**Product:** a four-rotor drone that sprays crops, with a 10-litre tank

**Who needs it and why**
- Spraying contractors and small farms whose wet, steep or broken fields keep tractors out.
- One person carries it in a van, sets it up at the field edge and refills it many times a day.

**Goals and targets**
- Carry 10 litres (10 kg) of liquid.
- Mass without battery and liquid: 11 kg, for 25 kg at take-off.
- Full lift at least 1.8 times the take-off weight.
- Loaded hover on 2,900 W at 44.4 V.
- Spray at least 2 L/min at 3 bar.
- Packed for the van: within 900 x 900 mm and 700 mm high, without tools.
- Ready to fly: within 2.0 x 2.0 m.
- Survive a 2 g landing on one side with a full tank.

**Must fit**
- The customer's battery: 44.4 V, 4 kg, 140 x 200 x 100 mm, changed at every refill.
- Two 2.4 GHz whip antennas with 1/4-36 SMA bulkhead threads.
- A forward camera with lights.

**Environment and safety**
- Rain, dust, pesticide mist and daily rinsing.
- One hand action cuts power to all rotors on the ground, with the body closed.

**Business**
- 300 aircraft a year.
- Factory cost aim: €3,000 without battery.
- Tooling budget: €40,000 in total.

**Who makes it**
- A small metalworking and plastics shop.
- It can't work carbon composite, and it can't mould threads into hollow plastic parts.

## Design

**1. What the weights ask of each rotor**

At 25 kg each rotor holds 25 × 9.81 / 4 = 61 N in hover. I design for 130 N at full thrust. The second load case is a 2 g landing on one skid, shared by two legs.

**2. Propellers: 864 mm, on a 1,400 mm motor diagonal**

Hover power settles the diameter. A 762 mm disc needs an ideal 1,820 W for all four rotors, so 2,900 W allows an overall efficiency of 63%. A 660 mm propeller needs 2,100 W ideal, or 72%, which I don't expect to reach. But the aircraft comes out at 27.2 kg, at which 762 mm propellers of that efficiency would take 3,290 W. I use 864 mm, which brings it down to 2,900 W. The motors stand 990 mm apart, which leaves 126 mm between tips and a swept square of 1,854 mm.

Each propeller needs about 4.7 N m at 3,300 rpm, an estimate to be tested. The direct-drive motor gives 5 N m peak and 2.5 N m continuous, and hover takes about 2.4 N m. A gearbox would add parts in the mist for torque that the motor already has. The lower 12 x 24 x 6 mm bearing takes the lift and the upper one floats on a wave washer.

**3. Packing: arms that fold sideways**

Rigid arms would measure about 1,080 mm across the motor pods even with the blades folded, so they miss 900 mm. Arms that pull off would mean four power connectors and four hoses to undo at each move. I fold each arm 130 degrees about a vertical pin, 382 mm from the centre. On level ground gravity doesn't turn a vertical hinge, so the friction of a spring pin can hold the folded arm. Its roughly 2 N m isn't shown to hold in a braking van or when the aircraft is carried tilted, so a strap round the folded arms has to be added. The blades fold back along the arm, side by side on pivots 68 mm apart, so they are at most 64 mm wide.

**4. Locking the fold**

Full thrust bends the joint by 130 N × 0.318 m = 41 N m. The 5 mm pin shouldn't carry that. An M50 x 2 sleeve draws two end faces together, and over the 47 mm collar the moment becomes a couple of about 870 N. The sleeve unscrews by hand in five turns and then slides clear.

**5. Arms and centre frame**

Carbon tube would be lighter, but the shop can't work it. I use 40 x 1 mm 6061-T6 tube. A bonded liner nearly doubles the wall in the root clamp and 10 mm past it. Where the liner ends, 130 N × 0.536 m = 70 N m on a section modulus of 1,166 mm³ gives 60 MPa. A 30 mm tube would bend 2.4 times as much and couldn't hold the coiled wires.

Each arm is clamped between two 2 mm 7075-T6 plates with 55 mm between them. The 75 N m at the clamp becomes about 1.3 kN of push and pull along the plates, so thin sheet can serve, but its stress round the windows and its buckling still have to be worked out. One plate alone would have to take it in bending.

**6. Liquid, battery and legs**

The tank hangs between the legs and rests on four tabs under its shoulders. The battery lies in a bay in the tank's top. A 100 mm pack leaves about 35 mm below the body and comes out from behind.

The tank is rotationally moulded HDPE, because its hollow shape needs no core and the tool is cheap. Threaded necks are bought and spin-welded on. Moulded tanks shrink unevenly, so the tray's screws sit in slots that point at its middle and take up ±4 mm on the diagonal.

The legs are 18 x 1.5 mm tube. In the landing case, at an estimated 27.2 kg, each takes 267 N at a lever of 139 mm, so 37.1 N m / 296 mm³ = 125 MPa. Welding would soften them, so the rail that joins each pair is welded to collars, which are then bonded onto the legs. Only a leg's foot, where it bends least, is welded, to a sleeve that is bonded onto the skid.

**7. Spraying**

A boom would add mass and another fold. I put a nozzle on a rod under each motor, where the downwash carries the spray down. Four 0.6 L/min tips give 2.4 L/min at 3 bar. That is 12 W of hydraulic power from a 60 W diaphragm pump rated at 5 L/min open flow and 3.5 bar.

**8. Keeping mist out**

- A canopy and a lower shell close the electronics bay, with sponge strip behind the seam and rubber where arms, leads, antennas and the camera's mount come out.
- Each motor controller sits in its pod, on a finned cover in the downwash.
- The canopy is vacuum formed. An injection tool of its size would take most of the tooling budget, which has to cover the moulds for blades, fairings, arm seals and tank.

**9. Wires and hoses through the fold**

Two supply wires and a two-core signal lead run in a 10 mm braided sleeve through a 20 mm hole in the hinge. They lie coiled in the outer tube and pay out as the arm folds. The spray hoses run outside the arms and are tied under the outer tubes. The hose that crosses to the right arms passes in front of the pump and stays about 60 mm above the ground. Under the pump it would dip to 23 mm beside the left skid, where stubble can catch it. The battery plug sits on the front right leg, as seen from the nose, outside the body.

**10. Making**

- Plates, battery tray, pump bracket: laser cut.
- Clamps, brackets, leg sockets, motor mounts, propeller hubs: 6061, milled. At 300 aircraft a year they need no dies. The antenna brackets are sawn from stock angle.
- Hinge halves, lock sleeves, motor bases, bells and shafts: turned, with milling or drilling where needed.
- Arms, legs, skids, rods: sawn tube.
- Canopy, lower shell: ABS, vacuum formed.
- Blades: PBT-GF30, injection moulded, as it takes up little water. Arm fairings: moulded PP.
- Arm seals: moulded EPDM. Flat seals, gaskets and plugs: cut EPDM.
- Distribution board: FR4, etched and populated.
- Bought: stators, magnet rings, controllers, bearings, pump, nozzles, hoses, fittings, other electronics, antennas, camera.

**11. Assembly and service**

1. Fit necks, inserts, tray and tabs to the tank.
2. Weld and bond the two leg frames, fit their sockets and clamp them to the tabs.
3. Build the lower plate with saddles, shell and brackets, and screw it to the sockets.
4. Fit board, modules, antennas and camera.
5. Build the arms with their wires and pods, lay them in, then fit caps, upper plate and satellite receiver.
6. Fit battery plug, pump, hoses and nozzles.
7. Fit propellers and canopy.

Four screws release the canopy. One M5 screw releases a blade.

**12. Check against the brief**

| Target | Verdict |
|---|---|
| 10 litres | To be tested by filling. The hull is 44,100 mm² × 297 mm = 13.1 L before bay, corners and wall come off |
| 11 kg empty | Missed: estimated 13.2 kg, of which wires and arm hoses are about 0.5 kg, so 27.2 kg at take-off. Aluminium arms and plates and glass-filled blades cost mass. I see no cheap way for this shop to save 2.2 kg, so I ask the buyer: will 13.2 kg do? |
| Lift 1.8 times weight | 520 N / 267 N = 1.9 at the heavier mass; thrust to be tested |
| 2,900 W hover | To be tested, with nothing in hand. At 63% efficiency 762 mm propellers would take 2,900 × (27.2 / 25)^1.5 = 3,290 W, and the 864 mm ones take 3,290 × 762 / 864 = 2,900 W |
| 2 L/min at 3 bar | To be tested: 2.4 L/min by the tips' rating, but the pump's curve must first show that flow at 3 bar plus the hose losses |
| Packed 900 x 900 x 700 mm | Met: about 790 x 750 x 634 mm over blades and antennas |
| No tools to pack | Met: the sleeves unscrew by hand, and arms and blades swing on their pivots |
| Ready within 2.0 x 2.0 m | Met: 990 + 864 = 1,854 mm square |
| 2 g landing on one side | To be tested: the leg tube works out at 125 MPa, but skids, sockets, tank tabs, plate and bonds are in the path too |
| Battery fit | Met: the pads span 140 x 200 mm, and about 35 mm stays free above the 100 mm height |
| Antennas and camera | Met: 6.5 mm holes at both sides for the 6.35 mm SMA thread, camera with two lamps on the nose |
| Mist and rinsing | To be tested |
| One-hand power cut | Partly met: pull the battery plug, but only after the rotors have stopped. While they turn it is missed: an isolator that is worked from outside the rotors has to be added, or the buyer asked whether the radio's stop switch will do |
| €3,000 and €40,000 | Not costed; both need quotes before release. Formed shells, laser-cut plates, one tube clamp used ten times and one leg socket for all corners serve them |

Known weak spots:

- The plug is the only hard isolation, and a hand reaches it between the front rotors, so they must have stopped first. The rotor feeds have no fuse, since a blown one would stop a rotor in flight. So the pilot's radio gets a switch that ends the throttle signals, at which all four speed controllers stop their rotors. It has a guard, since it would do so in flight too, and it still needs a test with the aircraft tied down.
- The motors have little in hand: a loaded hover takes about 2.4 of their 2.5 N m. Their temperature has to be tested in it.

I won't release the design before the stop switch is tested, and the blade mould waits for the thrust and hover tests, which are flown on milled blades.

design.py (build123d, millimetres) builds the pieces and their assembly, and ends with product, the parts list, where each made piece names the folder of its shop programs. Its other words: bodies: what moves as one, the first standing still; joins: how the copies of a body hold; joints: a tree, each at 0 in the pose drawn; stops: copies that meet at the end of a range; couples: gears, screws, belts and cables; cables: drawn only; order: each copy with the way it comes from, and how far; show: about six seconds of the product at work; carries: the load of its use; yearly: how many are made in a year; spec: the ratings, loads, sizes and flows of such a product; drives: what moves each axis; tools: tool points with their payload; balances: it walks, flies, swims or balances. Part 1 of 4:

FILE: design.py
"""Folding four-rotor crop sprayer, 10 litres, with its battery bay empty."""

import functools
import itertools
import math

from build123d import *


UP = (Align.CENTER, Align.CENTER, Align.MIN)
DOWN = (Align.CENTER, Align.CENTER, Align.MAX)
CLEAR = {3: 3.4, 4: 4.5, 5: 5.5}
PITCH = {3: 0.5, 4: 0.7, 5: 0.8}
BOTH = (1, -1)
QUARTERS = tuple(itertools.product(BOTH, BOTH))
LEAD_IN = 0.5
SLIP = 0.1  # play on the diameter of a spigot or pin hole
BOND_PLAY = 0.3  # on the diameter of a bonded tube, for its tolerance and the glue line
PIN_PRESS = 0.02  # a dowel's hole is reamed this much under size
SPLIT = 0.5  # each half of a clamp stops this far short of the tube's axis


def sin(angle):
    return math.sin(math.radians(angle))


def cos(angle):
    return math.cos(math.radians(angle))


def tan(angle):
    return math.tan(math.radians(angle))


def polar(radius, angle):
    return radius * cos(angle), radius * sin(angle)


def bolt_circle(diameter, count, start=0):
    return [polar(diameter / 2, start + k * 360 / count) for k in range(count)]


def turned(point, angle):
    return point[0] * cos(angle) - point[1] * sin(angle), point[0] * sin(angle) + point[1] * cos(angle)


# ---------------------------------------------------------------- layout
ARM_Z, FOLD_R, MOTOR_R = 460, 382, 700
ARM_ANGLES = (225, 315, 45, 135)  # front left, front right, rear right, rear left
ROTOR_ANGLES = (-35, 49, -41, 32)
HANDS = (1, -1, 1, -1)  # 1 turns anticlockwise from above
NOZZLE_ANGLES = (-100, 180, 180, 0)  # where the drip valves point
FAN_ANGLE = 0  # every tip's slit lies across the line of flight

# ---------------------------------------------------------------- centre frame
PLATE_Z, PLATE_T, PLATE_CORNER_R = 426, 2, 10
FLOOR_Z = PLATE_Z + PLATE_T
PLATE_X, PLATE_Y, PLATE_DIAGONAL = 144, 164, 158
CLAMP_R, CLAMP_L, CLAMP_W, CLAMP_T, CLAMP_WEB, CLAMP_ROOM_R = 121, 66, 56, 8, 2, 5.2  # its middle on the arm; a ring at each end, a web at each side
CLAMP_RING_X, CLAMP_SCREW_Y, SADDLE_SCREW_Y, CLAMP_THREAD, SADDLE_THREAD = (CLAMP_L - CLAMP_T) / 2, 24, 9, 11, 9.5
SADDLE_H, CLAMP_CAP_H, SADDLE_HOLE_D, SADDLE_HOLE = ARM_Z - FLOOR_Z, 23, 10, (20, -24)
DOWEL_D, SADDLE_DOWEL_L = 3, 10
UPPER_Z = ARM_Z + CLAMP_CAP_H
UPPER_TIP_W, UPPER_WAIST, UPPER_OPENING, UPPER_WINDOW = 60, 106, 76, (38, 32)
MIDDLE_WINDOW, NOSE_WINDOW, WINDOW_R = (74, 46, 74), ((18, -152), (60, -152), (68, -144), (48, -124), (18, -124)), 6  # to the side, the end and the diagonal; corners
REAR_WINDOW = ((12, 66), (78, 132), (56, 154))  # the corners of one half
BATTERY_GROMMET, PUMP_GROMMET = (102, 0, 20, 15), (-102, 0, 12, 8)  # x, y, hole, bore
GROMMET_LIPS, GROMMET_LIP_T = {20: 25, 12: 16}, 2
BRACKET_Y, BRACKET_T, BRACKET_SCREWS, BRACKET_FOOT_H, CANOPY_SCREW_Z = 34, 10, (127, 138), 8, 463
ANGLE_FOOT, ANGLE_H, ANGLE_T, ANGLE_L, ANGLE_SCREW = 20, 40, 3, 24, (131, 7)
NOSE_T, NOSE_POST_Y, NOSE_SCREWS = 16, (-146, -138), (-133, -124)

# ---------------------------------------------------------------- canopy and lower shell
SHELL_WALL, SHELL_EDGE_R = 1.6, 4  # the wall after forming
BELLY_Z = PLATE_Z - SHELL_WALL
CANOPY_HOLE = 4  # wide, for the scatter of a formed wall
SEAT_D, SEAT_Z = 8, BELLY_Z + 0.2  # spot faces for the screws in the formed floor
HEAD_HOLE = 10  # the saddle screws bear on the plate, through the floor
CHINE_Z, SEAM_Z, SEAM_GAP, CREASE_Z = 431, 449, 0.4, 484
BODY_X, BODY_Y, BODY_DIAGONAL = 155, 175, 169  # to the side, nose and arm walls at the seam; the tail repeats the nose
WALL_DRAFT, UPPER_LEAN, LOWER_LEAN, CHINE_LEAN = 3, 5, 8, 35
EAVE_Z, EAVE_LEAN = 511, 35
EAVE_FACET = ((152, -82, 511), (95, -139, 518), (68, -140, 533))
ROOF_FACET = ((146, -85, 518), (68, -140, 536), (64, 0, 555))
CHEEK_X, CHEEK_STEP = 95, 5
NOSE_RIB, NOSE_RIB_PEAK = ((46, 30), (52, 27), (57, 2), (34, 14)), (48, 26, 1.2)  # across the nose wall, up it from the crease, and out
RIDGE_X, RIDGE_TOP_X, RIDGE_BEVEL = 62, 47, 9
BROW, CREST, APEX, CROWN_Z = (-170, 529), (-131, 551), (0, 575), 572  # y, z
SEAL_NOTCH, NOSE_NOTCH, ANTENNA_NOTCH, NOTCH_R = 49, 20, 14, 3
SEAL_W, SEAL_H, SEAL_T, SEAL_NECK, SEAL_NECK_L, SEAL_BORE, SEAL_RECESS = 66, 62, 6, 50, 9, 38, 4  # the neck
FAIRING_GRIP = 1  # the recess is stretched this far at each side
GATE_POCKET_W, GATE_POCKET_H, GATE_ROOM = 8, 2, 0.6  # a pocket in each side of the recess clears the fairing's gate mark, whichever way it is turned
STRIP_T, STRIP_LOW, STRIP_HIGH = 2, SEAM_Z - 6, SEAM_Z + 4  # sponge strip behind the seam
NOTCH_SEAL_T, SEAL_GRIP, SLIT = 4, 0.4, 0.2  # a seal's hole is this much smaller than what it grips; a slit lets a lead in

# ---------------------------------------------------------------- camera and antennas
CAMERA_W, CAMERA_H, CAMERA_FRONT, CAMERA_BACK, CAMERA_Z = 114, 44, -222, -182, 449
CAMERA_PIVOT, CAMERA_EAR_R, CAMERA_EAR_T = (-200, 478), 6, 6  # y, z
LAMP_X, LAMP_D, LENS_D, LAMP_DEPTH = 34, 24, 18, 8
CAMERA_LEAD_D, CAMERA_LEAD_X, CAMERA_LEAD_Z = 3.5, 4, 460  # supply and video, side by side
ANTENNA_X, ANTENNA_Z, ANTENNA_TOP, ANTENNA_STEM_D, SMA_D, SMA_HOLE = 191, 458, 634, 9, 6.35, 6.5  # SMA bulkhead, 1/4-36

# ---------------------------------------------------------------- arms
TUBE_D, TUBE_WALL = 40, 1
TUBE_START, TUBE_PLUG_T, PLUG_SQUEEZE = 84, 4, 0.6
TUBE_BORE = TUBE_D - 2 * TUBE_WALL
LINER_FROM, LINER_L, LINER_BORE = TUBE_START + TUBE_PLUG_T, 76, 36  # it doubles the wall under the clamp and past its edge
FAIRING_W, FAIRING_CORNER_R, FAIRING_WALL = 45, 6, 1.1
BARREL_D, SOCKET_D, CABLE_BORE, MOUTH_R, END_WALL = 44, TUBE_D + BOND_PLAY, 20, 2, 14
FORK_L, TONGUE_L, BAND_L, BAND_D = 84, 66, 10, 43
FORK_PIN_X, TONGUE_PIN_X, SHEAR_PIN_D, SHEAR_PIN_L = -68, 46, 4, 6
LOCK_THREAD, LOCK_PITCH, THREAD_FROM, THREAD_TO = 50, 2, -19.4, -9.4  # M50 x 2
RING_GROOVE_D, RING_GROOVE_W, RING_CORD, RING_FLANGE = 47, 3, 2, 1.5  # O-ring 46 x 2
COLLAR_D, COLLAR_L = 47.4, 16
PIN_OFFSET, PIN_D, PIN_L, KNUCKLE_R, FOLD_ANGLE = 17, 5, 24, 5.5, 130  # the knuckle under the sleeve
TONGUE_W, SHIM_T, KNUCKLE_ROOM, KNUCKLE_SIDE, KNUCKLE_FILLET, PIN_SPOT_D, PIN_SPOT_Z, KNUCKLE_PLAY = 11, 0.5, 12.5, 5.5, 6.2, 8, 13.5, 0.1
FORK_SLOT = TONGUE_W + 2 * SHIM_T + KNUCKLE_PLAY
SLEEVE_D, SLEEVE_FROM, SLEEVE_TO, SLEEVE_TAPER, SLEEVE_TAIL_D = 55, -24, 26, 8, 48
SLEEVE_LIP_D, SLEEVE_BORE, SLEEVE_GUIDE_D, SLEEVE_RELIEF = 50.3, 48, 44.3, 4
FLUTES, FLUTE_D, FLUTE_DEPTH, FLUTE_FROM = 24, 6, 0.8, -6
SLEEVE_TRAVEL = 46
TIE_R, TIE_W, TIE_T = 514, 3.6, 1.2
ARM_WIRES, WIRE_RING_R = ((4, 150), (4, 30), (3.5, 270)), 2.3  # diameter and bearing of plus, minus and throttle in their bundle
BUNDLE_D, BUNDLE_OFFSET = 10, 10  # over its braided sleeve; off the tube's axis in the plugs
SLACK_FROM, SLACK_TO, SLACK_R, SLACK_QUARTERS = FOLD_R + 75, MOTOR_R - 90, 13, 6  # the bundle lies coiled here and pays out as the arm folds

# ---------------------------------------------------------------- motor pod, about the motor's axis and the arm's
POD_D, POD_TOP, POD_BOTTOM, POD_WALL, DECK_T, POD_ROOM_R = 88, 10, -17, 2, 3, 6.2
NECK_W, CLAMP_FROM, TUBE_END, BAND_R, BAND_FILLET, EAR_H = 54, -95, -56, 22.5, 5.5, 13
CAP_L, CAP_STATIONS, CAP_SCREW_Y = 16, (-86, -65), 23.5
POD_DOWEL_X, WIRE_BORE, WIRE_BORE_Z, COVER_THREAD, CAP_THREAD = -75, 20, -5, 8, 8
LAMP_WIRE, LAMP_WIRE_D, LAMP_WIRE_HOLE = (-31, -7), 1.2, 3
POD_LOOP = (((-31, 10), (0.4, 0.9)), ((-22, 22), (0.8, 0.6)), ((4, 30), (1, 0)))  # points and ways of the spare wire that lets the cover down
COVER_PCD, COVER_BOSS_R, PHASE_SLOT_X, PHASE_SLOT, PHASE_D, PHASE_PITCH = 77, 4, 30, (9, 24), 3, 6
GASKET_T, GASKET_SQUEEZE = 1, 0.2
COVER_Z = POD_BOTTOM - GASKET_T + GASKET_SQUEEZE
COVER_D, COVER_T, FIN_H, FIN_T, FINS, PAD_SIZE, PAD_H = 87, 2, 4, 2, ((17, 66), (26, 36)), (36, 18), 7  # fins: y, length
ESC_SIZE, ESC_X = (60, 36, 12), 5
MR60, PHASE_SOCKET = (21, 8, 6.5, 3.5), (12, -9)  # three poles: length, width, pitch, hole; its back on the controller

# ---------------------------------------------------------------- motor, from the pod's top
MOTOR_PCD, MOTOR_SPIGOT_D, MOTOR_SPIGOT_H, BASE_FLANGE_D, BASE_SEAT_D, BASE_H = 36, 28, 2, 50, 44, 26
STATOR_D, STATOR_H, STATOR_Z, SLOTS, POLES = 80, 20, 5, 36, 42
YOKE_D, COIL_D, COIL_OVERHANG, TOOTH_W = 54, 76, 3, 2.4
BEARING_BORE, BEARING_D, BEARING_W, BEARING_RING_D, BEARING_SHOULDER_D = 12, 24, 6, 15.8, 21  # 6901
BEARING_Z = (1, BASE_H - BEARING_W)
BELL_Z, BELL_TOP, BELL_WEB, BELL_BORE, BELL_STEP_D, BELL_CHAMFER = 1, 35, 5, 86, 82, 1.5
MAGNET_Z, MAGNET_H, MAGNET_BORE, MAGNET_BACK_D = 4, 22, 81, 83  # a steel yoke, from the magnets' backs to the bell's bore, carries their flux
VENT_D, VENT_PCD, PROP_PCD = 21, 58, 24
BEARING_SEAT_D, FLOATING_SEAT_D, JOURNAL_D = BEARING_D - 0.01, BEARING_D + 0.015, BEARING_BORE + 0.005  # M7 below, H7 above and k5, for bearings of C3 clearance
PRELOAD_D, PRELOAD_BORE, PRELOAD_T, PRELOAD_L, PRELOAD_FREE = 23.6, 19.6, 0.3, 1.4, 2.8  # the wave washer under the upper bearing, fitted and free
SHAFT_PRESS_D, SHAFT_HEAD_D, SHAFT_HEAD_H, SHAFT_THREAD, SHAFT_LEAD = 12.03, 16, 3, 13, 1
SHAFT_FOOT = BEARING_Z[0] + 0.5  # short of the lower bearing's face, so that the retainer clamps bell, spacers and inner rings
RETAINER_T = 2  # DIN 7349: it spans from the screw's head to the inner ring without dishing; the screw is tightened to 4 N m
SPACER_D, SPACER_GUIDE_D, SPACER_END, BASE_POCKET_D, BASE_POCKET_ANGLE, BASE_THREAD = 15.5, 20.4, 3, 6, 14, 10.5
SPACER_H, BEARING_GAP = BELL_TOP - BELL_WEB - BASE_H, BEARING_Z[1] - BEARING_Z[0] - BEARING_W

# ---------------------------------------------------------------- propeller
PROP_R, BLADE_PIVOT, BLADE_SWING = 432, 34, (-90.4, 100.5)  # 34 x 14 inch, 130 N at 3300 rpm; back and forward until the blade meets the hub
CAMBER, NOSE_LAND = 0.035, 0.5  # a share of the chord; the land where the mould parts
ROOT_R, ROOT_T, ROOT_DRAFT, BUSH_D, BLADE_WASHER_T = 15, 8, 2, 8, 1.6
ROOT_WEB, ROOT_GROOVE = 4, (8.6, 11.2)  # the ring that cores the eye from both sides
SHANK_GROOVE_W = 2  # grooves core the shank from below
SHANK_GROOVES = (((11.5, 8), (56, 11)), ((14.5, 2.5), (76, 4.5)), ((14.5, -3), (72, -2)), ((11.5, -8.5), (56, -9)))  # from, to
WAVE_D, WAVE_BORE, WAVE_T, WAVE_TURNS, WAVE_L, WAVE_FREE = 12, 9, 0.3, 3, 2.6, 4.9  # the spring under each blade, fitted and free
HUB_SIZE, HUB_CORNER_R, HUB_FILLET, HUB_EAR_R, HUB_EAR_Z, HUB_SCALLOP_R, HUB_CAP_T = (36, 30), 0.5, 5.2, 9, (4, 11), 7, 4.5
HUB_WINDOW_D, HUB_WINDOW_Z = 8, 16
HUB_BORE, HUB_CAP_BORE, BUSH_BORE, BUSH_L = SHAFT_HEAD_D + 0.05, 12, 5 + SLIP, ROOT_T + 2 * BLADE_WASHER_T + WAVE_L
HUB_H = HUB_EAR_Z[1] + BUSH_L
BLADE_Z = HUB_H - BLADE_WASHER_T - ROOT_T / 2
# distance from the pivot, leading edge, chord, pitch angle, thickness, trailing land, height of the leading edge
BLADE_ROWS = ((4, 13, 27, 0, 7.6, 3, 0), (16, 13, 29, 0.5, 7.6, 3, 0.1), (30, 14, 36, 7, 7.2, 2.6, 1.5), (45, 16.5, 50, 13.5, 6.4, 1.8, 3.8), (62, 19, 60, 17, 5.7, 1, 5.8),
              (80, 20, 63, 17.5, 5.3, 0.9, 6.7), (95, 20, 63.5, 17, 5.1, 0.9, 7), (113, 20, 63, 16.3, 4.9, 0.9, 7), (137, 20, 61.5, 15.2, 4.7, 0.9, 7), (167, 19.5, 59, 13.8, 4.4, 0.9, 7),
              (209, 18, 54.5, 12.1, 3.9, 0.9, 7), (257, 16, 48.5, 10.6, 3.3, 0.9, 7), (305, 13.5, 41.5, 9.5, 2.7, 0.9, 7), (347, 10.5, 34.5, 8.6, 2.2, 0.9, 6.8),
              (378, 7, 27, 8, 1.8, 0.9, 6.4), (PROP_R - BLADE_PIVOT, 2, 17, 7.5, 1.5, 0.9, 5.4))

# ---------------------------------------------------------------- drop rod and nozzle, from the arm's axis
ROD_D, ROD_WALL, ROD_TOP, ROD_BOTTOM, ROD_SLOT, ROD_SLOT_Z = 14, 1, -40, -216, (8, 22), -105
ROD_FLANGE_Z = COVER_Z - COVER_T - PAD_H
ROD_FLANGE_D, ROD_FLANGE_T, ROD_SOCKET_D, ROD_SOCKET_L, ROD_SCREW_X, ROD_PILOT_D, ROD_PILOT_H, ROD_HOLE_D = 34, 4, 19, 48, 13, 10, 2, 6
TAIL_KNEE_Z, TAIL_LEAN, TAIL_BEND_R, UNION_STATION = -112, 42, 18, 56

# ---------------------------------------------------------------- landing gear
SKID_X, SKID_L, SKID_D, FOAM_D, FOAM_L = 266, 620, 20, 50, 195
SKID_Z = FOAM_D / 2
LEG_D, GEAR_WALL, LEG_SPLAY, LEG_Y = 18, 1.5, 21, 75
LEG_L, RAIL_STATION, PUMP_STATION = 422, 278, 112  # along the leg from the skid's axis
RAIL_VENT_D, FOAM_BORE, SKID_CHAMFER = 3, SKID_D - 0.5, 0.4
SKID_SLEEVE, RAIL_COLLAR = (24, 40), (22, 30)  # outside, length
LEG_HORN, RAIL_HORN = 9, 7.5  # a notched end stops this far short of its sleeve's axis
SOCKET_W, SOCKET_T, SOCKET_GRIP, SOCKET_LUG_X, SOCKET_LUG_H, SOCKET_FILLET = 24, 34, 34, 85, 13, 6.2  # the barrel is square, the flange wider
SOCKET_MOUTH, SOCKET_EAR_X, SOCKET_EAR_L = LEG_L - SOCKET_GRIP, -19.5, 11
LEG_BOLTS = ((0, LEG_L - 13), (-14.5, SOCKET_MOUTH + SOCKET_EAR_L / 2))  # across and along the leg: through the tube, and through the ear that pinches it
SOCKET_BORE, SOCKET_SLIT, SLIT_SAW_D, SLIT_SAW_AT = LEG_D + 0.2, 1.5, 63, (-27, SOCKET_MOUTH - 7)
SOCKET_SCREWS, SOCKET_THREAD, BOLT_HOLE = ((91, 0), (108, 13), (108, -13)), 9.5, 4.1
TUBE_CLAMP_W, TUBE_CLAMP_H, TUBE_CLAMP_T, TUBE_CLAMP_SCREW = 34, 12, 10, 13

# ---------------------------------------------------------------- tank
TANK_WALL, TANK_EDGE_R = 2.4, 6
TANK_TOP, TANK_SHOULDER, TANK_HIP, TANK_BOTTOM, CHIN_Z = 310, 250, 234, 146, 188
TANK_TOP_X, TANK_X, TANK_BOTTOM_X = 141, 164, 70
TANK_FRONT, TANK_BACK, TANK_BACK_BEVEL = -132, 165, 35
TANK_CORNER, GUSSET = ((164, -86), (113, -122)), ((116, -118), (46, -197))
FILLER_D, FILLER_BORE, FILLER_PITCH, FILLER_NECK_H, FILLER_TILT, FILLER_TOP = 108, 90, 3, 20.5, 13, (0, -259, 333)
SPOUT_UNDER, SPOUT_SLOPE = ((-197, 208), (-306, 280)), 25  # y, z
BAY_X, BAY_FRONT, BAY_BACK, BAY_Z, BAY_LIP_Z, BAY_GAP, BAY_DRAFT = 96, -104, 128, 284, 297, 52, 13
SUMP_Y, SUMP_D, SUMP_FLAT_D, SUMP_Z, OUTLET_D, OUTLET_BORE, OUTLET_PITCH, OUTLET_Z = -88, 80, 42, 127, 40, 28, 3, 109
TAB_Y, TAB_Z, TAB_X, TAB_FOOT_T, TAB_POCKET = 45, 238, 143, 6, (60, 26)
TRAY_SIZE, TRAY_T, TRAY_SCREWS = (180, 216), 1.5, (76, 92)
TRAY_SLOT, TRAY_WASHER_T = (8, 4.8), 0.8  # ISO 273 coarse; the slots point at the tray's middle and take up the scatter of the tank's shrinkage
STRAP_X, STRAP_Y, STRAP_SLOT, CHANNEL_SIZE, CHANNEL_DEPTH = 78, 45, (30, 4), (174, 36), 3  # for the battery's 25 mm straps
STRAP_W, STRAP_T, BUCKLE_SIZE, GRIP_PAD_SIZE, GRIP_PAD_X = 25, 1.2, (12, 31, 4), (40, 200, 4), 50
TRAY_Y = (BAY_FRONT + BAY_BACK) / 2
TAB_INSERT, TRAY_INSERT, RAIL_INSERT = (5, 9, 10), (4, 7, 8), (4, 5, 6)  # thread, outside, length; tab and tray bear on the brass
SHOULDER_X, SHOULDER_GROOVE = 120, (70, 14)
RAIL_INSERTS, SHOULDER_GROOVES = ([(sx * SHOULDER_X, y) for sx in BOTH for y in row] for row in ((-60, 20, 100), (-90, -20, 60)))
CAP_D, CAP_H, CAP_TOP_T, CAP_GASKET_T, CAP_RIBS = 116, 24, 2.5, 1.6, 24
OUTLET_CAP_D, OUTLET_CAP_H, OUTLET_CAP_Z = 46, 17, 105

# ---------------------------------------------------------------- pump and hoses
PUMP_PLATE_T, PUMP_BAR_L, PUMP_BAR_W, PUMP_BAR_PITCH, PUMP_WEB = 3, 104, 11, 80, (-20, 52)
PUMP_AT, PUMP_STAND, PUMP_FEET = (22, 5), 26, (26, 26)  # across and along the leg; the axis from the bracket; its screws
PUMP_HEAD, PUMP_MOTOR_D, PUMP_MOTOR_L, PUMP_PORT_Z, PUMP_PORT_X = 46, 45, 43, 11, 38
HOSE_BORE = {6: 4, 8: 5, 12: 8}
FITTING_D, FITTING_GRIP, COLLAR_H = {6: 12, 8: 14.5, 12: 19}, 14, 2.5
TEE_AT, Y_X, Y_Z, Y_PITCH, REDUCER_X, STUB_TIE_X = -80, 157, 383, 14, -52, -27.5
RISER_LOOP = (((-205, -153, 74), (1, 0, -0.15)), ((2, -76, 85), (1, 0, 0.36)), ((109, -97, 140), (1, -0.2, 1)), ((172, -100, 258), (0.1, 0.1, 1)))  # in front of the pump, then under the tank: points and ways
RISER_TIED_WAY, STUB_TIE_TURN, RIGHT_TIE_TURN = (1, 0.2, 0.3), 35, -40
G18_D, G18_PITCH, ELBOW_DROP, ELBOW_REACH = 9.73, 0.907, 19, 21  # G1/8

# ---------------------------------------------------------------- electronics
BOARD_HALF, BOARD_DIAGONAL, BOARD_T, STANDOFF_H, STANDOFF_AF, BOARD_SCREWS = 62, 72, 1.6, 10, 5.5, (21, 55)
BOARD_Z = FLOOR_Z + STANDOFF_H
MOTOR_SOCKET_R, SIGNAL_SOCKET_R = 60, 49
POWER_SOCKETS = ((-53, -9, 90), (0, -54, 0))  # x, y, turn: pump, power module
PUMP_SPEED_SOCKET, CAMERA_SOCKET, CONTROL_SOCKET = (-53, 9, 90), (0, -43, 0), (0, 49, 0)
BATTERY_PADS, BATTERY_PAD_HOLE = ((52, 7), (52, -7)), 4.6
XT60, XT30 = (15.6, 8.2, 7.2, 4.5), (10.2, 5.2, 5, 2.7)  # length, width, pitch, hole
XH_PITCH, XH_HOLE, CONTROL_WAYS, CAMERA_WAYS = 2.5, 1, 8, 4  # JST XH; only the camera's 12 V plug has four ways, so that no other lead can take its place
CONTROLLER_SIZE, DAMPER_T = (44, 66, 19), 3
MODULE_SIZE, MODULE_AT, GNSS_D, GNSS_H, GNSS_Y = (32, 48, 14), (20, -92), 40, 14, 91
MODULE_SOCKETS = {"satellite": (9, 12, 6), "link": (-11, -24, 5), "video": (0, -4, 3)}  # x, y, ways: two on the flight controller, one on the radio receiver
MODULE_SOCKET_H, CONTROLLER_ROOM = 5, 3.5  # the room stays free of tall parts, so that only its pad touches the controller
PLUG_SIZE, PLUG_FOOT_T, PLUG_DROP, PLUG_STATION, LEG_TIE_STATION, LEAD_TIE_STATION = (22, 12, 40), 3, 17, 372, 323, 228  # the plug lies this far below its clamp
BATTERY_LEAD_D, PUMP_LEAD_D, PUMP_LEAD_RING = 6.5, 2.5, 1.5  # 8 AWG; three leads in a bundle
PUMP_BUNDLE_D = PUMP_LEAD_D + 2 * PUMP_LEAD_RING


# ================================================================ shared features
def nearest(items, *points):
    """Of vertices or edges, those nearest to the points."""
    return [min(items, key=lambda item: (item.center() - Vector(p)).length) for p in points]


def lathe(points):
    """A half section of (radius, z) corners, turned about z."""
    with BuildPart() as part:
        with BuildSketch(Plane.XZ):
            Polygon(*points, align=None)
        revolve(axis=Axis.Z)
    return part.part


def tapped(d, depth, drilled=None):
    """A blind tapped hole with its tap drill's run-on, down from each location."""
    Cylinder(d / 2, depth, align=DOWN, mode=Mode.SUBTRACT)
    Cylinder((d - PITCH[d]) / 2, drilled or depth + 3 * PITCH[d], align=DOWN, mode=Mode.SUBTRACT)


def octagon(half_x, half_y, diagonal):
    reach = diagonal * math.sqrt(2)
    quarter = [(half_x, reach - half_x), (reach - half_y, half_y)]
    half = quarter + [(-x, y) for x, y in reversed(quarter)]
    return half + [(-x, -y) for x, y in half]


def facing(point, way):
    """A location at a point with its z along a direction."""
    return Plane(point, z_dir=way).location


# ================================================================ faceted skins
def facet(a, b, c, inside):
    """The plane through three corners, facing away from a point inside."""
    normal = (Vector(b) - Vector(a)).cross(Vector(c) - Vector(a)).normalized()
    return Vector(a), -normal if normal.dot(Vector(inside) - Vector(a)) > 0 else normal


def leaning(bearing, reach, z, lean):
    """A wall that faces a bearing, stands at reach at height z and leans in as it rises."""
    return Vector(reach * cos(bearing), reach * sin(bearing), z), Vector(cos(bearing) * cos(lean), sin(bearing) * cos(lean), sin(lean))


def faceted(facets, inset, radius, fore_and_aft=False):
    """A block sliced by facets and their mirror images, lying inset inside them, its edges rounded to radius."""
    planes = {}
    for (point, normal), sx, sy in itertools.product(facets, BOTH, BOTH if fore_and_aft else (1,)):
        p, n = Vector(point.X * sx, point.Y * sy, point.Z), Vector(normal.X * sx, normal.Y * sy, normal.Z)
        planes[tuple(round(v, 4) + 0 for v in (*n, n.dot(p)))] = Plane(p - n * (inset + radius), z_dir=n)
    with BuildPart() as block:
        Box(900, 900, 700, align=UP)
        for plane in planes.values():
            split(bisect_by=plane, keep=Keep.BOTTOM)
        if radius:
            offset(amount=radius, kind=Kind.ARC)
    return block.part


BODY_WALLS = ((0, BODY_X), (-45, BODY_DIAGONAL), (-90, BODY_Y))
CREASE_IN = (CREASE_Z - SEAM_Z) * tan(WALL_DRAFT)


@functools.cache
def canopy_core():
    """Hull, raised cheeks and ridge, one edge radius inside the canopy."""
    middle, inset = (0, 0, ARM_Z), SHELL_EDGE_R
    walls = [leaning(b, r, SEAM_Z, WALL_DRAFT) for b, r in BODY_WALLS] + [leaning(b, r - CREASE_IN, CREASE_Z, UPPER_LEAN) for b, r in BODY_WALLS]
    walls += [leaning(0, 0, SEAM_Z - 20, -90), leaning(0, 0, CROWN_Z, 90)]
    eave = leaning(0, BODY_X - CREASE_IN - (EAVE_Z - CREASE_Z) * tan(UPPER_LEAN), EAVE_Z, EAVE_LEAN)
    roof, corner = facet(*ROOF_FACET, middle), facet(*EAVE_FACET, middle)
    forehead = facet((0, *BROW), (1, *BROW), (0, *CREST), middle)
    cheek = (corner[0] + Vector(0, 0, CHEEK_STEP), corner[1])
    crown = facet((0, *CREST), (1, *CREST), (0, *APEX), middle)
    bevel = facet((RIDGE_TOP_X, *CREST), (RIDGE_TOP_X, *APEX), (RIDGE_X, APEX[0], APEX[1] - RIDGE_BEVEL), middle)
    brow_bevel = facet((RIDGE_TOP_X, *CREST), (RIDGE_X, *BROW), (RIDGE_X, CREST[0], CREST[1] - RIDGE_BEVEL), middle)
    under_ridge = (crown[0] - Vector(0, 0, RIDGE_BEVEL), crown[1])
    ridge_side = leaning(0, RIDGE_X, APEX[1] - RIDGE_BEVEL, UPPER_LEAN)
    with BuildPart() as skin:
        add(faceted([*walls, eave, roof, corner, forehead, under_ridge], inset, 0, True))
        add(faceted([*walls, roof, cheek, forehead, under_ridge, leaning(0, CHEEK_X, EAVE_FACET[1][2], UPPER_LEAN)], inset, 0, True))
        add(faceted([*walls, forehead, crown, bevel, brow_bevel, ridge_side], inset, 0, True))
    return skin.part


def nose_rib(inset):
    """A slanted crease above the camera. It fades out downward, so that it leaves the tool."""
    point, normal = leaning(-90, BODY_Y - CREASE_IN, CREASE_Z, UPPER_LEAN)
    wall = Plane(point - normal * inset, (1, 0, 0), normal)
    with BuildPart() as rib:
        with BuildSketch(wall) as base:
            Polygon(*reversed(NOSE_RIB), align=None)
        loft([base.sketch.face(), Vertex(wall.from_local_coords(NOSE_RIB_PEAK))])
    return rib.part


@functools.cache
def canopy_skin(inset):
    with BuildPart() as skin:
        add(canopy_core())
        offset(amount=SHELL_EDGE_R - inset, kind=Kind.ARC)
        add([nose_rib(inset), mirror(nose_rib(inset), Plane.YZ, mode=Mode.PRIVATE)])
    return skin.part


@functools.cache
def belly_skin(inset):
    chine_in = (SEAM_Z - CHINE_Z) * tan(LOWER_LEAN)
    walls = [leaning(b, r, SEAM_Z, -LOWER_LEAN) for b, r in BODY_WALLS] + [leaning(b, r - chine_in, CHINE_Z, -CHINE_LEAN) for b, r in BODY_WALLS]
    return faceted([*walls, (Vector(0, 0, BELLY_Z), Vector(0, 0, -1)), (Vector(0, 0, SEAM_Z + 20), Vector(0, 0, 1))], inset, SHELL_EDGE_R - inset, True)


CANOPY_SCREWS = [Plane((sx * (BODY_X - (CANOPY_SCREW_Z - SEAM_Z) * tan(WALL_DRAFT)), sy * BRACKET_Y, CANOPY_SCREW_Z), z_dir=(sx * cos(WALL_DRAFT), 0, sin(WALL_DRAFT))) for sx, sy in QUARTERS]
ARM_NOTCHES = [(a, BODY_DIAGONAL, SEAL_NOTCH, ARM_Z - SEAL_NOTCH / 2, ARM_Z + SEAL_NOTCH / 2) for a in ARM_ANGLES]  # bearing, wall, width, low, high
NOSE_NOTCH_TOP, ANTENNA_NOTCH_TOP = CAMERA_PIVOT[1] + CAMERA_EAR_R + 2, ANTENNA_Z + ANTENNA_NOTCH / 2
CANOPY_NOTCHES = ARM_NOTCHES + [(-90, BODY_Y, NOSE_NOTCH, SEAM_Z - 10, NOSE_NOTCH_TOP)] + [(b, BODY_X, ANTENNA_NOTCH, SEAM_Z - 10, ANTENNA_NOTCH_TOP) for b in (0, 180)]
SHELL_SCREWS = ([(sx * x, sy * BRACKET_Y) for sx, sy in QUARTERS for x in BRACKET_SCREWS], [(sx * ANGLE_SCREW[0], sy * ANGLE_SCREW[1]) for sx, sy in QUARTERS], [(0, y) for y in NOSE_SCREWS],
                [(sx * BOARD_SCREWS[0], sy * BOARD_SCREWS[1]) for sx, sy in QUARTERS])  # shell brackets, antenna brackets, nose bracket, standoffs
CLAMP_SCREWS, SADDLE_SCREWS = ([turned((CLAMP_R + sx * CLAMP_RING_X, sy * y), a) for a in ARM_ANGLES for sx, sy in QUARTERS] for y in (CLAMP_SCREW_Y, SADDLE_SCREW_Y))
SOCKET_WINDOW = (SOCKET_LUG_X - 2, SOCKET_LUG_X + 44, SOCKET_T + 3)  # from x, to x, width


def wall_notch(bearing, wall, width, low, high):
    """The room that the router takes out of the wall that faces a bearing."""
    with BuildPart() as notch:
        with BuildSketch(Plane((0, 0, (low + high) / 2), (-sin(bearing), cos(bearing), 0), (cos(bearing), sin(bearing), 0)).offset(wall - 8)):
            RectangleRounded(width, high - low, NOTCH_R)
        extrude(amount=10)
    return notch.part


def make_canopy():
    with BuildPart() as canopy:
        add(canopy_skin(0))
        add(canopy_skin(SHELL_WALL), mode=Mode.SUBTRACT)
        split(bisect_by=Plane.XY.offset(SEAM_Z), keep=Keep.TOP)
        add([wall_notch(*notch) for notch in CANOPY_NOTCHES], mode=Mode.SUBTRACT)
        with Locations(*CANOPY_SCREWS):
            Cylinder(CANOPY_HOLE / 2, 8, mode=Mode.SUBTRACT)
    return canopy.part


def shell_windows():
    """For the leg sockets and the grommets."""
    start, end, width = SOCKET_WINDOW
    with BuildSketch() as windows:
        with Locations([(sx * (start + end) / 2, sy * LEG_Y) for sx, sy in QUARTERS]):
            RectangleRounded(end - start, width, 4)
        for x, y, hole, _ in (BATTERY_GROMMET, PUMP_GROMMET):
            with Locations((x, y)):
                Circle(hole / 2 + 4)
    return windows.sketch


def make_lower_shell():
    with BuildPart() as shell:
        add(belly_skin(0))
        add(belly_skin(SHELL_WALL), mode=Mode.SUBTRACT)
        split(bisect_by=Plane.XY.offset(SEAM_Z - SEAM_GAP), keep=Keep.BOTTOM)
        add([wall_notch(*notch) for notch in ARM_NOTCHES], mode=Mode.SUBTRACT)
        with BuildSketch(Plane.XY.offset(PLATE_Z + 1)):
            add(shell_windows())
            with Locations(sum(SHELL_SCREWS, [])):
                Circle(CLEAR[3] / 2)
            with Locations(SADDLE_SCREWS):
                Circle(HEAD_HOLE / 2)
        extrude(amount=-5, mode=Mode.SUBTRACT)
        with Locations([(x, y, SEAT_Z) for x, y in sum(SHELL_SCREWS, [])]):
            Cylinder(SEAT_D / 2, 2, align=DOWN, mode=Mode.SUBTRACT)
    return shell.part


def make_arm_seal():
    """A splash boot: its pad lies on the shells, its neck fills their notch, its bore grips the tube and its recess the fairing."""
    with BuildPart() as seal:
        with BuildSketch():
            RectangleRounded(SEAL_W, SEAL_H, 9)
        extrude(amount=SEAL_T, taper=20)
        fillet(seal.faces().sort_by(Axis.Z)[-1].edges(), 1.5)
        with BuildSketch():
            RectangleRounded(SEAL_NECK, SEAL_NECK, NOTCH_R + 1)
        extrude(amount=-SEAL_NECK_L, taper=2)
        with BuildSketch(Plane.XY.offset(SEAL_T - SEAL_RECESS)):
            RectangleRounded(FAIRING_W - 2 * FAIRING_GRIP, FAIRING_W - 2 * FAIRING_GRIP, FAIRING_CORNER_R - FAIRING_GRIP)
        extrude(amount=SEAL_RECESS, mode=Mode.SUBTRACT)
        with BuildSketch(Plane.XY.offset(SEAL_T - SEAL_RECESS)):
            for turn in (0, 90):
                RectangleRounded(FAIRING_W + 2 * GATE_ROOM, GATE_POCKET_W, 1, rotation=turn)
        extrude(amount=GATE_POCKET_H, mode=Mode.SUBTRACT)
        Hole(SEAL_BORE / 2)
    return seal.part


def seam_strip(bearing):
    """One run from arm seal to arm seal. It is stuck inside the lower shell's rim and leans out with it, so that the canopy squeezes it."""
    corner = polar(SEAL_NOTCH / 2 / sin(45), bearing)
    with BuildPart() as strip:
        add(belly_skin(SHELL_WALL))
        add(belly_skin(SHELL_WALL + STRIP_T), mode=Mode.SUBTRACT)
        with BuildSketch(Plane.XY.offset(STRIP_LOW)):
            with Locations(corner):
                Rectangle(2 * BODY_Y, 2 * BODY_Y, rotation=bearing - 45, align=(Align.MIN, Align.MIN))
        extrude(amount=STRIP_HIGH - STRIP_LOW, mode=Mode.INTERSECT)
    return strip.part


def notch_outline(width, top):
    """A block that stands on the lower shell's rim and is squeezed by a notch of the canopy. Its origin lies on the seam."""
    with BuildSketch() as outline:
        with Locations((0, -SEAM_GAP - PLUG_SQUEEZE)):
            Rectangle(width + 2 * PLUG_SQUEEZE, top - SEAM_Z + SEAM_GAP + 2 * PLUG_SQUEEZE, align=(Align.CENTER, Align.MIN))
        fillet(outline.vertices().group_by(Axis.Y)[-1], NOTCH_R + PLUG_SQUEEZE)
    return outline.sketch


def make_nose_seal():
    """The canopy's notch squeezes its top and sides, the lower shell's rim its foot."""
    with BuildPart() as seal:
        with BuildSketch():
            add(notch_outline(NOSE_NOTCH, NOSE_NOTCH_TOP))
            with Locations((0, CAMERA_PIVOT[1] - SEAM_Z)):
                Rectangle(NOSE_T - SEAL_GRIP, 2 * CAMERA_EAR_R - SEAL_GRIP, mode=Mode.SUBTRACT)
            with Locations([(side * CAMERA_LEAD_X, CAMERA_LEAD_Z - SEAM_Z) for side in BOTH]):
                Circle(CAMERA_LEAD_D / 2, mode=Mode.SUBTRACT)
                Rectangle(SLIT, NOSE_NOTCH, align=(Align.CENTER, Align.MAX), mode=Mode.SUBTRACT)
        extrude(amount=NOTCH_SEAL_T)
    return seal.part


def make_antenna_seal():
    with BuildPart() as seal:
        with BuildSketch():
            add(notch_outline(ANTENNA_NOTCH, ANTENNA_NOTCH_TOP))
            with Locations((0, ANTENNA_Z - SEAM_Z)):
                Circle((ANTENNA_STEM_D - SEAL_GRIP) / 2, mode=Mode.SUBTRACT)
        extrude(amount=NOTCH_SEAL_T)
    return seal.part


# ================================================================ centre frame
LEG_SCREWS = [(sx * x, sy * LEG_Y + y) for sx, sy in QUARTERS for x, y in SOCKET_SCREWS]
STANDOFFS = SHELL_SCREWS[3]
CLAMP_HOLES, SADDLE_HOLES = ([(sx * CLAMP_RING_X, sy * y) for sx, sy in QUARTERS] for y in (CLAMP_SCREW_Y, SADDLE_SCREW_Y))


def make_lower_plate():
    """The lower shell closes its windows."""
    with BuildPart() as plate:
        with BuildSketch() as windows:
            Polygon(*octagon(*MIDDLE_WINDOW), align=None)
            Polygon(*REAR_WINDOW, *[(-x, y) for x, y in reversed(REAR_WINDOW)], align=None)
            Polygon(*NOSE_WINDOW, align=None)
            mirror(about=Plane.YZ)
            fillet(windows.vertices(), WINDOW_R)
        with BuildSketch() as outline:
            Polygon(*octagon(PLATE_X, PLATE_Y, PLATE_DIAGONAL), align=None)
            fillet(outline.vertices(), PLATE_CORNER_R)
            add(windows.sketch, mode=Mode.SUBTRACT)
            for x, y, hole, _ in (BATTERY_GROMMET, PUMP_GROMMET):
                with Locations((x, y)):
                    Circle(hole / 2, mode=Mode.SUBTRACT)
        extrude(outline.sketch, amount=PLATE_T)
        with Locations(sum(SHELL_SCREWS, [])):
            Hole(CLEAR[3] / 2)
        with Locations(LEG_SCREWS + SADDLE_SCREWS):
            Hole(CLEAR[4] / 2)
    return plate.part


def make_upper_plate():
    tip, half = PLATE_DIAGONAL, UPPER_TIP_W / 2
    waist = UPPER_WAIST * math.sqrt(2) - half
    with BuildPart() as plate:
        with BuildSketch() as outline:
            Polygon(*[turned(p, a) for a in sorted(ARM_ANGLES) for p in ((waist, -half), (tip, -half), (tip, half), (waist, half))], align=None)
            Polygon(*octagon(UPPER_OPENING, UPPER_OPENING, UPPER_OPENING), align=None, mode=Mode.SUBTRACT)
            with PolarLocations(CLAMP_R, len(ARM_ANGLES), min(ARM_ANGLES)):
                Rectangle(*UPPER_WINDOW, mode=Mode.SUBTRACT)
            fillet(outline.vertices(), WINDOW_R)
        extrude(amount=PLATE_T)
        with Locations(CLAMP_SCREWS):
            Hole(CLEAR[4] / 2)
    return plate.part


def clamp_room():
    with BuildSketch() as room:
        RectangleRounded(CLAMP_L - 2 * CLAMP_T, CLAMP_W - 2 * CLAMP_WEB, CLAMP_ROOM_R)
    return room.sketch


def arm_clamp_half(height):
    """Half of an arm clamp, below the tube's axis, which is x. Its webs turn the arm's moment into pull and push along the plates."""
    with BuildPart() as half:
        with BuildSketch(Plane.XY.offset(-height)):
            Rectangle(CLAMP_L, CLAMP_W)
            add(clamp_room(), mode=Mode.SUBTRACT)
        extrude(amount=height - SPLIT)
        Cylinder(TUBE_D / 2, CLAMP_L, rotation=(0, 90, 0), mode=Mode.SUBTRACT)
    return half.part


def make_clamp_saddle():
    with BuildPart() as saddle:
        add(arm_clamp_half(SADDLE_H))
        with Locations([(x, y, -SPLIT) for x, y in CLAMP_HOLES]):
            tapped(4, CLAMP_THREAD)
        with Locations([facing((x, y, -SADDLE_H), (0, 0, -1)) for x, y in SADDLE_HOLES]):
            tapped(4, SADDLE_THREAD)
        with Locations((-CLAMP_RING_X, 0)):
            Hole((DOWEL_D - PIN_PRESS) / 2)
        with Locations([facing((0, side * SADDLE_HOLE[0], SADDLE_HOLE[1]), (1, 0, 0)) for side in BOTH]):
            Hole(SADDLE_HOLE_D / 2)
    return saddle.part


def make_clamp_cap():
    with BuildPart() as cap:
        add(arm_clamp_half(CLAMP_CAP_H))
        with Locations(CLAMP_HOLES):
            Hole(CLEAR[4] / 2)
    return cap.part


def canopy_inside(z):
    return BODY_X - SHELL_WALL / cos(WALL_DRAFT) - (z - SEAM_Z) * tan(WALL_DRAFT)


def make_shell_bracket():
    heel, foot, top, knee = BRACKET_SCREWS[0] - 5, FLOOR_Z + BRACKET_FOOT_H, CANOPY_SCREW_Z + 5, CANOPY_SCREW_Z - 5
    back = canopy_inside(CANOPY_SCREW_Z) - 7
    with BuildPart() as bracket:
        with BuildSketch(Plane.XZ) as profile:
            Polygon((heel, FLOOR_Z), (PLATE_X, FLOOR_Z), (canopy_inside(knee), knee), (canopy_inside(top), top), (back - 5 * tan(WALL_DRAFT), top), (back + 5 * tan(WALL_DRAFT), knee),
                    (PLATE_X - 2, foot), (heel, foot), align=None)
            fillet(nearest(profile.vertices(), (PLATE_X - 2, foot), (back, knee)), 3.5)
        extrude(amount=BRACKET_T / 2, both=True)
        with Locations([(x, 0, FLOOR_Z) for x in BRACKET_SCREWS]):
            Cylinder(1.5, BRACKET_FOOT_H + 2, align=UP, mode=Mode.SUBTRACT)
        with Locations(CANOPY_SCREWS[0].location.position - Vector(0, BRACKET_Y, 0)):
            Cylinder(1.5, 22, rotation=(0, 90 - WALL_DRAFT, 0), mode=Mode.SUBTRACT)
    return bracket.part


def make_antenna_bracket():
    """Stock angle; its heel stands at the plate's edge."""
    with BuildPart() as bracket:
        with BuildSketch(Plane.XZ):
            Rectangle(ANGLE_FOOT, ANGLE_T, align=(Align.MIN, Align.MIN))
            Rectangle(ANGLE_T, ANGLE_H, align=(Align.MIN, Align.MIN))
        extrude(amount=ANGLE_L / 2, both=True)
        with Locations([(PLATE_X - ANGLE_SCREW[0], side * ANGLE_SCREW[1]) for side in BOTH]):
            Hole(1.5)
        with Locations(facing((0, 0, ANTENNA_Z - FLOOR_Z), (1, 0, 0))):
            Hole(SMA_HOLE / 2)
    return bracket.part


def make_nose_bracket():
    (front, back), (pivot_y, pivot_z) = NOSE_POST_Y, CAMERA_PIVOT
    top, under, foot, heel = pivot_z + CAMERA_EAR_R, pivot_z - CAMERA_EAR_R, FLOOR_Z + BRACKET_FOOT_H, NOSE_SCREWS[1] + 5
    with BuildPart() as bracket:
        with BuildSketch(Plane.YZ) as profile:
            Polygon((front, FLOOR_Z), (heel, FLOOR_Z), (heel, foot), (back, foot), (back, top), (pivot_y, top), (pivot_y, under), (front, under), align=None)
            fillet(nearest(profile.vertices(), (back, foot), (front, under)), 3.2)
            fillet(nearest(profile.vertices(), (back, top)), 10)
            with Locations(CAMERA_PIVOT):
                Circle(CAMERA_EAR_R)
                Circle(CLEAR[4] / 2, mode=Mode.SUBTRACT)
        extrude(amount=NOSE_T / 2, both=True)
        with Locations([(0, y, FLOOR_Z) for y in NOSE_SCREWS]):
            Cylinder(1.5, BRACKET_FOOT_H + 3, align=UP, mode=Mode.SUBTRACT)
    return bracket.part


# ================================================================ folding arm; the hinge's pieces lie about the end faces, x outward
def along_x(points):
    """A half section of (x, radius) corners, turned about x."""
    with BuildPart() as part:
        with BuildSketch():
            Polygon(*points, align=None)
        revolve(axis=Axis.X)
    return part.part


INNER_TUBE = (TUBE_START, FOLD_R - END_WALL, CLAMP_R - CLAMP_RING_X, FOLD_R + FORK_PIN_X)  # from, to, dowel hole, shear pin hole
OUTER_TUBE = (FOLD_R + END_WALL, MOTOR_R + TUBE_END, MOTOR_R + POD_DOWEL_X, FOLD_R + TONGUE_PIN_X)
RELIEF_ANGLE = (180 - FOLD_ANGLE) / 2


def arm_tube(start, end, dowel, pin):
    with BuildPart() as tube:
        with BuildSketch(Plane.YZ.offset(start)):
            Circle(TUBE_D / 2)
            Circle(TUBE_BORE / 2, mode=Mode.SUBTRACT)
        extrude(amount=end - start)
        for x, way, d in ((dowel, (0, 0, -1), DOWEL_D), (pin, (0, -1, 0), SHEAR_PIN_D)):
            with Locations(facing((x, 0, 0), way)):
                Cylinder((d + SLIP) / 2, TUBE_D, align=UP, mode=Mode.SUBTRACT)
    return tube.part


def make_inner_tube():
    return arm_tube(*INNER_TUBE)


def make_outer_tube():
    return arm_tube(*OUTER_TUBE)


def make_root_liner():
    with BuildPart() as liner:
        outside, end = (TUBE_BORE - BOND_PLAY) / 2, LINER_FROM + LINER_L
        add(along_x([(LINER_FROM, LINER_BORE / 2), (LINER_FROM, outside), (end - 2 * LEAD_IN, outside), (end, outside - LEAD_IN / 2), (end, LINER_BORE / 2)]))
        with Locations(facing((INNER_TUBE[2], 0, 0), (0, 0, -1))):
            Cylinder((DOWEL_D + SLIP) / 2, TUBE_D, align=UP, mode=Mode.SUBTRACT)
    return liner.part


FAIRING_FROM, FAIRING_TO = BODY_DIAGONAL + SEAL_T - SEAL_RECESS, FOLD_R - FORK_L

def fairing_skin(inset):
    """Square at the body, round at the hinge."""
    end = TUBE_D + 2 * (SLIP + FAIRING_WALL)
    with BuildPart() as skin:
        for x, width, corner in ((FAIRING_FROM, FAIRING_W, FAIRING_CORNER_R), (FAIRING_TO, end, end / 2 - LEAD_IN)):
            with BuildSketch(Plane.YZ.offset(x)):
                RectangleRounded(width - 2 * inset, width - 2 * inset, corner - inset)
        loft()
    return skin.part


def make_arm_fairing():
    with BuildPart() as fairing:
        add(fairing_skin(0))
        add(fairing_skin(FAIRING_WALL), mode=Mode.SUBTRACT)
    return fairing.part


def barrel_corners(length, way):
    """Diameter and x from the socket's mouth over the band to the barrel."""
    return [(d, way * x) for d, x in ((BAND_D - 2 * LEAD_IN, length), (BAND_D, length - LEAD_IN), (BAND_D, length - BAND_L), (BARREL_D, length - BAND_L - 0.5))]


def socket_corners(length, way):
    """Diameter and x from the socket's mouth to the cable bore."""
    return [(d, way * x) for d, x in ((SOCKET_D + 2 * LEAD_IN, length), (SOCKET_D, length - LEAD_IN), (SOCKET_D, END_WALL), (CABLE_BORE + 2 * LEAD_IN, END_WALL), (CABLE_BORE, END_WALL - LEAD_IN))]


def socket_end(length, way):
    return [(x, d / 2) for d, x in (*barrel_corners(length, way)[::-1], *socket_corners(length, way), (CABLE_BORE, -way * KNUCKLE_R))]


def mouth_corners(way):
    """Diameter and x from the knuckle's end to the cable bore. The last is reached by an arc, over which the wires bend."""
    return [(CABLE_BORE + 2 * MOUTH_R, -way * (KNUCKLE_R + 0.3)), (CABLE_BORE + 2 * MOUTH_R, 0), (CABLE_BORE, way * MOUTH_R, MOUTH_R)]


def cable_mouth(way):
    nose, face, bore = ((x, d / 2) for d, x, *_ in mouth_corners(way))
    with BuildPart() as mouth:
        with BuildSketch():
            with BuildLine():
                Polyline(bore, (bore[0], 0), (nose[0], 0), nose, face)
                TangentArc(face, bore, tangent=(0, -1))
            make_face()
        revolve(axis=Axis.X)
    return mouth.part


def knuckle_room(way):
    """What comes off a hinge half so that it can fold. It leaves the end face, the knuckle and the slant that is the folded stop."""
    with BuildSketch() as room:
        Polygon((0, -40), (-way * 30, -40), (-way * 30, PIN_OFFSET + 25), (way * 14 / tan(RELIEF_ANGLE), PIN_OFFSET + 25), (way * 14 / tan(RELIEF_ANGLE), PIN_OFFSET + 14), (0, PIN_OFFSET), align=None)
        with Locations((0, PIN_OFFSET)):
            Circle(KNUCKLE_R, mode=Mode.SUBTRACT)
        fillet(nearest(room.vertices(), (0, PIN_OFFSET - KNUCKLE_R), (way * KNUCKLE_R * cos(RELIEF_ANGLE), PIN_OFFSET + KNUCKLE_R * sin(RELIEF_ANGLE))), KNUCKLE_FILLET)
    return room.sketch


def tongue_reliefs():
    """The room for the fork's ears, across the arm."""
    with BuildSketch(Plane.YZ.offset(KNUCKLE_ROOM)) as reliefs:
        with Locations([(KNUCKLE_SIDE + 15, side * (TONGUE_W / 2 + 15)) for side in BOTH]):
            RectangleRounded(30, 30, 3.2)
    return reliefs.sketch


def make_hinge_fork():
    thread, groove, collar = LOCK_THREAD / 2, THREAD_FROM - RING_GROOVE_W, COLLAR_D / 2
    with BuildPart() as fork:
        add(along_x([(KNUCKLE_R, collar), (THREAD_TO, collar), (THREAD_TO - (thread - collar), thread), (THREAD_FROM, thread), (THREAD_FROM, RING_GROOVE_D / 2), (groove, RING_GROOVE_D / 2),
                     (groove, thread), (groove - RING_FLANGE, thread), (groove - RING_FLANGE, BARREL_D / 2), *socket_end(FORK_L, -1)]))
        extrude(knuckle_room(-1), amount=SLEEVE_D / 2, both=True, mode=Mode.SUBTRACT)
        add(cable_mouth(-1), mode=Mode.SUBTRACT)
        with Locations((-KNUCKLE_ROOM, 0, 0)):
            Box(30, 30, FORK_SLOT, align=(Align.MIN, Align.MIN, Align.CENTER), mode=Mode.SUBTRACT)
        with Locations((0, PIN_OFFSET, PIN_SPOT_Z)):
            Cylinder(PIN_SPOT_D / 2, 20, align=UP, mode=Mode.SUBTRACT)
            Hole((PIN_D - PIN_PRESS) / 2)
        with Locations(facing((FORK_PIN_X, 0, 0), (0, -1, 0))):
            Cylinder((SHEAR_PIN_D - PIN_PRESS) / 2, BARREL_D, align=UP, mode=Mode.SUBTRACT)
    return fork.part


def make_hinge_tongue():
    with BuildPart() as tongue:
        add(along_x([(-KNUCKLE_R, COLLAR_D / 2), (COLLAR_L, COLLAR_D / 2), (COLLAR_L, BARREL_D / 2), *socket_end(TONGUE_L, 1)]))
        extrude(knuckle_room(1), amount=SLEEVE_D / 2, both=True, mode=Mode.SUBTRACT)
        extrude(tongue_reliefs(), amount=30, dir=(-1, 0, 0), mode=Mode.SUBTRACT)
        add(cable_mouth(1), mode=Mode.SUBTRACT)
        with Locations((0, PIN_OFFSET, 0)):
            Hole(PIN_D / 2)
        with Locations(facing((TONGUE_PIN_X, 0, 0), (0, -1, 0))):
            Cylinder((SHEAR_PIN_D - PIN_PRESS) / 2, BARREL_D, align=UP, mode=Mode.SUBTRACT)
    return tongue.part


def make_lock_sleeve():
    outer, lip, thread, relief = SLEEVE_D / 2, SLEEVE_LIP_D / 2, LOCK_THREAD / 2, THREAD_TO + 1
    with BuildPart() as sleeve:
        add(along_x([(SLEEVE_FROM, lip + LEAD_IN), (SLEEVE_FROM, outer - 1), (SLEEVE_FROM + 1, outer), (SLEEVE_TO - SLEEVE_TAPER, outer), (SLEEVE_TO, SLEEVE_TAIL_D / 2),
                     (SLEEVE_TO, SLEEVE_GUIDE_D / 2), (COLLAR_L, SLEEVE_GUIDE_D / 2), (COLLAR_L, SLEEVE_BORE / 2), (relief + SLEEVE_RELIEF, SLEEVE_BORE / 2), (relief + SLEEVE_RELIEF, lip),
                     (relief, lip), (relief, thread), (THREAD_FROM, thread), (THREAD_FROM, lip), (SLEEVE_FROM + 1.5, lip)]))
        with BuildSketch(Plane.YZ.offset(FLUTE_FROM)):
            with PolarLocations(outer - FLUTE_DEPTH + FLUTE_D / 2, FLUTES):
                Circle(FLUTE_D / 2)
        extrude(amount=SLEEVE_TO - FLUTE_FROM, mode=Mode.SUBTRACT)
    return sleeve.part


# ================================================================ motor pod
COVER_SCREWS = bolt_circle(COVER_PCD, 4, 45)
MOTOR_SCREWS = bolt_circle(MOTOR_PCD, 4, 45)
PROP_SCREWS = bolt_circle(PROP_PCD, 4, 45)
BASE_POCKETS = [polar(MOTOR_PCD / 2, a + side * BASE_POCKET_ANGLE) for a in range(0, 360, 90) for side in BOTH]


def pod_room():
    """The controller's pocket, which leaves a boss for each cover screw."""
    with BuildSketch() as room:
        Circle(POD_D / 2 - POD_WALL)
        with PolarLocations(POD_D / 2, 4, 45):
            SlotCenterToCenter(POD_D - COVER_PCD, 2 * COVER_BOSS_R, mode=Mode.SUBTRACT)
        offset(amount=-POD_ROOM_R)
        offset(amount=POD_ROOM_R)
    return room.sketch


def clamp_band(fillet_r):
    """Ears and band of the pod's tube clamp, below the tube's axis."""
    with BuildSketch() as band:
        Circle(BAND_R)
        Rectangle(NECK_W, 2 * EAR_H)
        fillet([v for v in band.vertices() if abs(v.Y + EAR_H) < 0.01 and abs(v.X) < BAND_R], fillet_r)
        Circle(TUBE_D / 2, mode=Mode.SUBTRACT)
        with Locations((0, -SPLIT)):
            Rectangle(2 * NECK_W, NECK_W, align=(Align.CENTER, Align.MIN), mode=Mode.SUBTRACT)
    return band.sketch


def pod_plan(neck_end):
    with BuildSketch() as plan:
        Circle(POD_D / 2)
        Rectangle(-neck_end, NECK_W, align=(Align.MAX, Align.CENTER))
        fillet([v for v in plan.vertices() if TUBE_END + 1 < v.X < 0], 8)
    return plan.sketch


def make_motor_mount():
    with BuildPart() as mount:
        extrude(Plane.XY.offset(POD_BOTTOM) * pod_plan(TUBE_END), amount=POD_TOP - POD_BOTTOM, dir=(0, 0, 1))
        extrude(Plane.YZ.offset(CLAMP_FROM) * clamp_band(BAND_FILLET), amount=TUBE_END - CLAMP_FROM, dir=(1, 0, 0))
        extrude(Plane.XY.offset(POD_BOTTOM) * pod_room(), amount=POD_TOP - DECK_T - POD_BOTTOM, dir=(0, 0, 1), mode=Mode.SUBTRACT)
        Hole((MOTOR_SPIGOT_D + SLIP) / 2)
        with Locations(MOTOR_SCREWS):
            Hole(CLEAR[4] / 2)
        with BuildSketch(Plane.XY.offset(POD_TOP)):
            with Locations((PHASE_SLOT_X, 0)):
                SlotOverall(PHASE_SLOT[1], PHASE_SLOT[0], rotation=90)
        extrude(amount=-DECK_T, mode=Mode.SUBTRACT)
        with Locations(facing((TUBE_END, 0, WIRE_BORE_Z), (1, 0, 0))):
            Cylinder(WIRE_BORE / 2, 20, align=UP, mode=Mode.SUBTRACT)
        with Locations([facing((x, y, POD_BOTTOM), (0, 0, -1)) for x, y in COVER_SCREWS]):
            tapped(3, COVER_THREAD)
        with Locations([(x, side * CAP_SCREW_Y, -SPLIT) for x in CAP_STATIONS for side in BOTH]):
            tapped(3, CAP_THREAD)
        with Locations((POD_DOWEL_X, 0, 0)):
            Hole((DOWEL_D - PIN_PRESS) / 2)
    return mount.part


def make_tube_plug():
    """One shuts each end of an arm. It is slipped over the sleeved wires by its slit, and the tube squeezes it onto them."""
    with BuildPart() as plug:
        with BuildSketch():
            Circle(TUBE_BORE / 2 + PLUG_SQUEEZE)
            with Locations((0, -BUNDLE_OFFSET)):
                Circle(BUNDLE_D / 2, mode=Mode.SUBTRACT)
                Rectangle(SLIT, TUBE_D, align=(Align.CENTER, Align.MAX), mode=Mode.SUBTRACT)
        extrude(amount=TUBE_PLUG_T)
    return plug.part


def make_phase_seal():
    """It is slipped over the three wires by its slit, and its slot squeezes it onto them."""
    with BuildPart() as seal:
        with BuildSketch():
            SlotOverall(PHASE_SLOT[1] + 2 * PLUG_SQUEEZE, PHASE_SLOT[0] + 2 * PLUG_SQUEEZE, rotation=90)
            with GridLocations(0, PHASE_PITCH, 1, 3):
                Circle(PHASE_D / 2, mode=Mode.SUBTRACT)
            with Locations((0, -PHASE_PITCH)):
                Rectangle(SLIT, PHASE_SLOT[1], align=(Align.CENTER, Align.MIN), mode=Mode.SUBTRACT)
        extrude(amount=DECK_T)
    return seal.part


def make_mount_cap():
    with BuildPart() as cap:
        extrude(Plane.YZ * clamp_band(3.2), amount=CAP_L / 2, both=True)
        with Locations([(0, side * CAP_SCREW_Y) for side in BOTH]):
            Hole(CLEAR[3] / 2)
    return cap.part
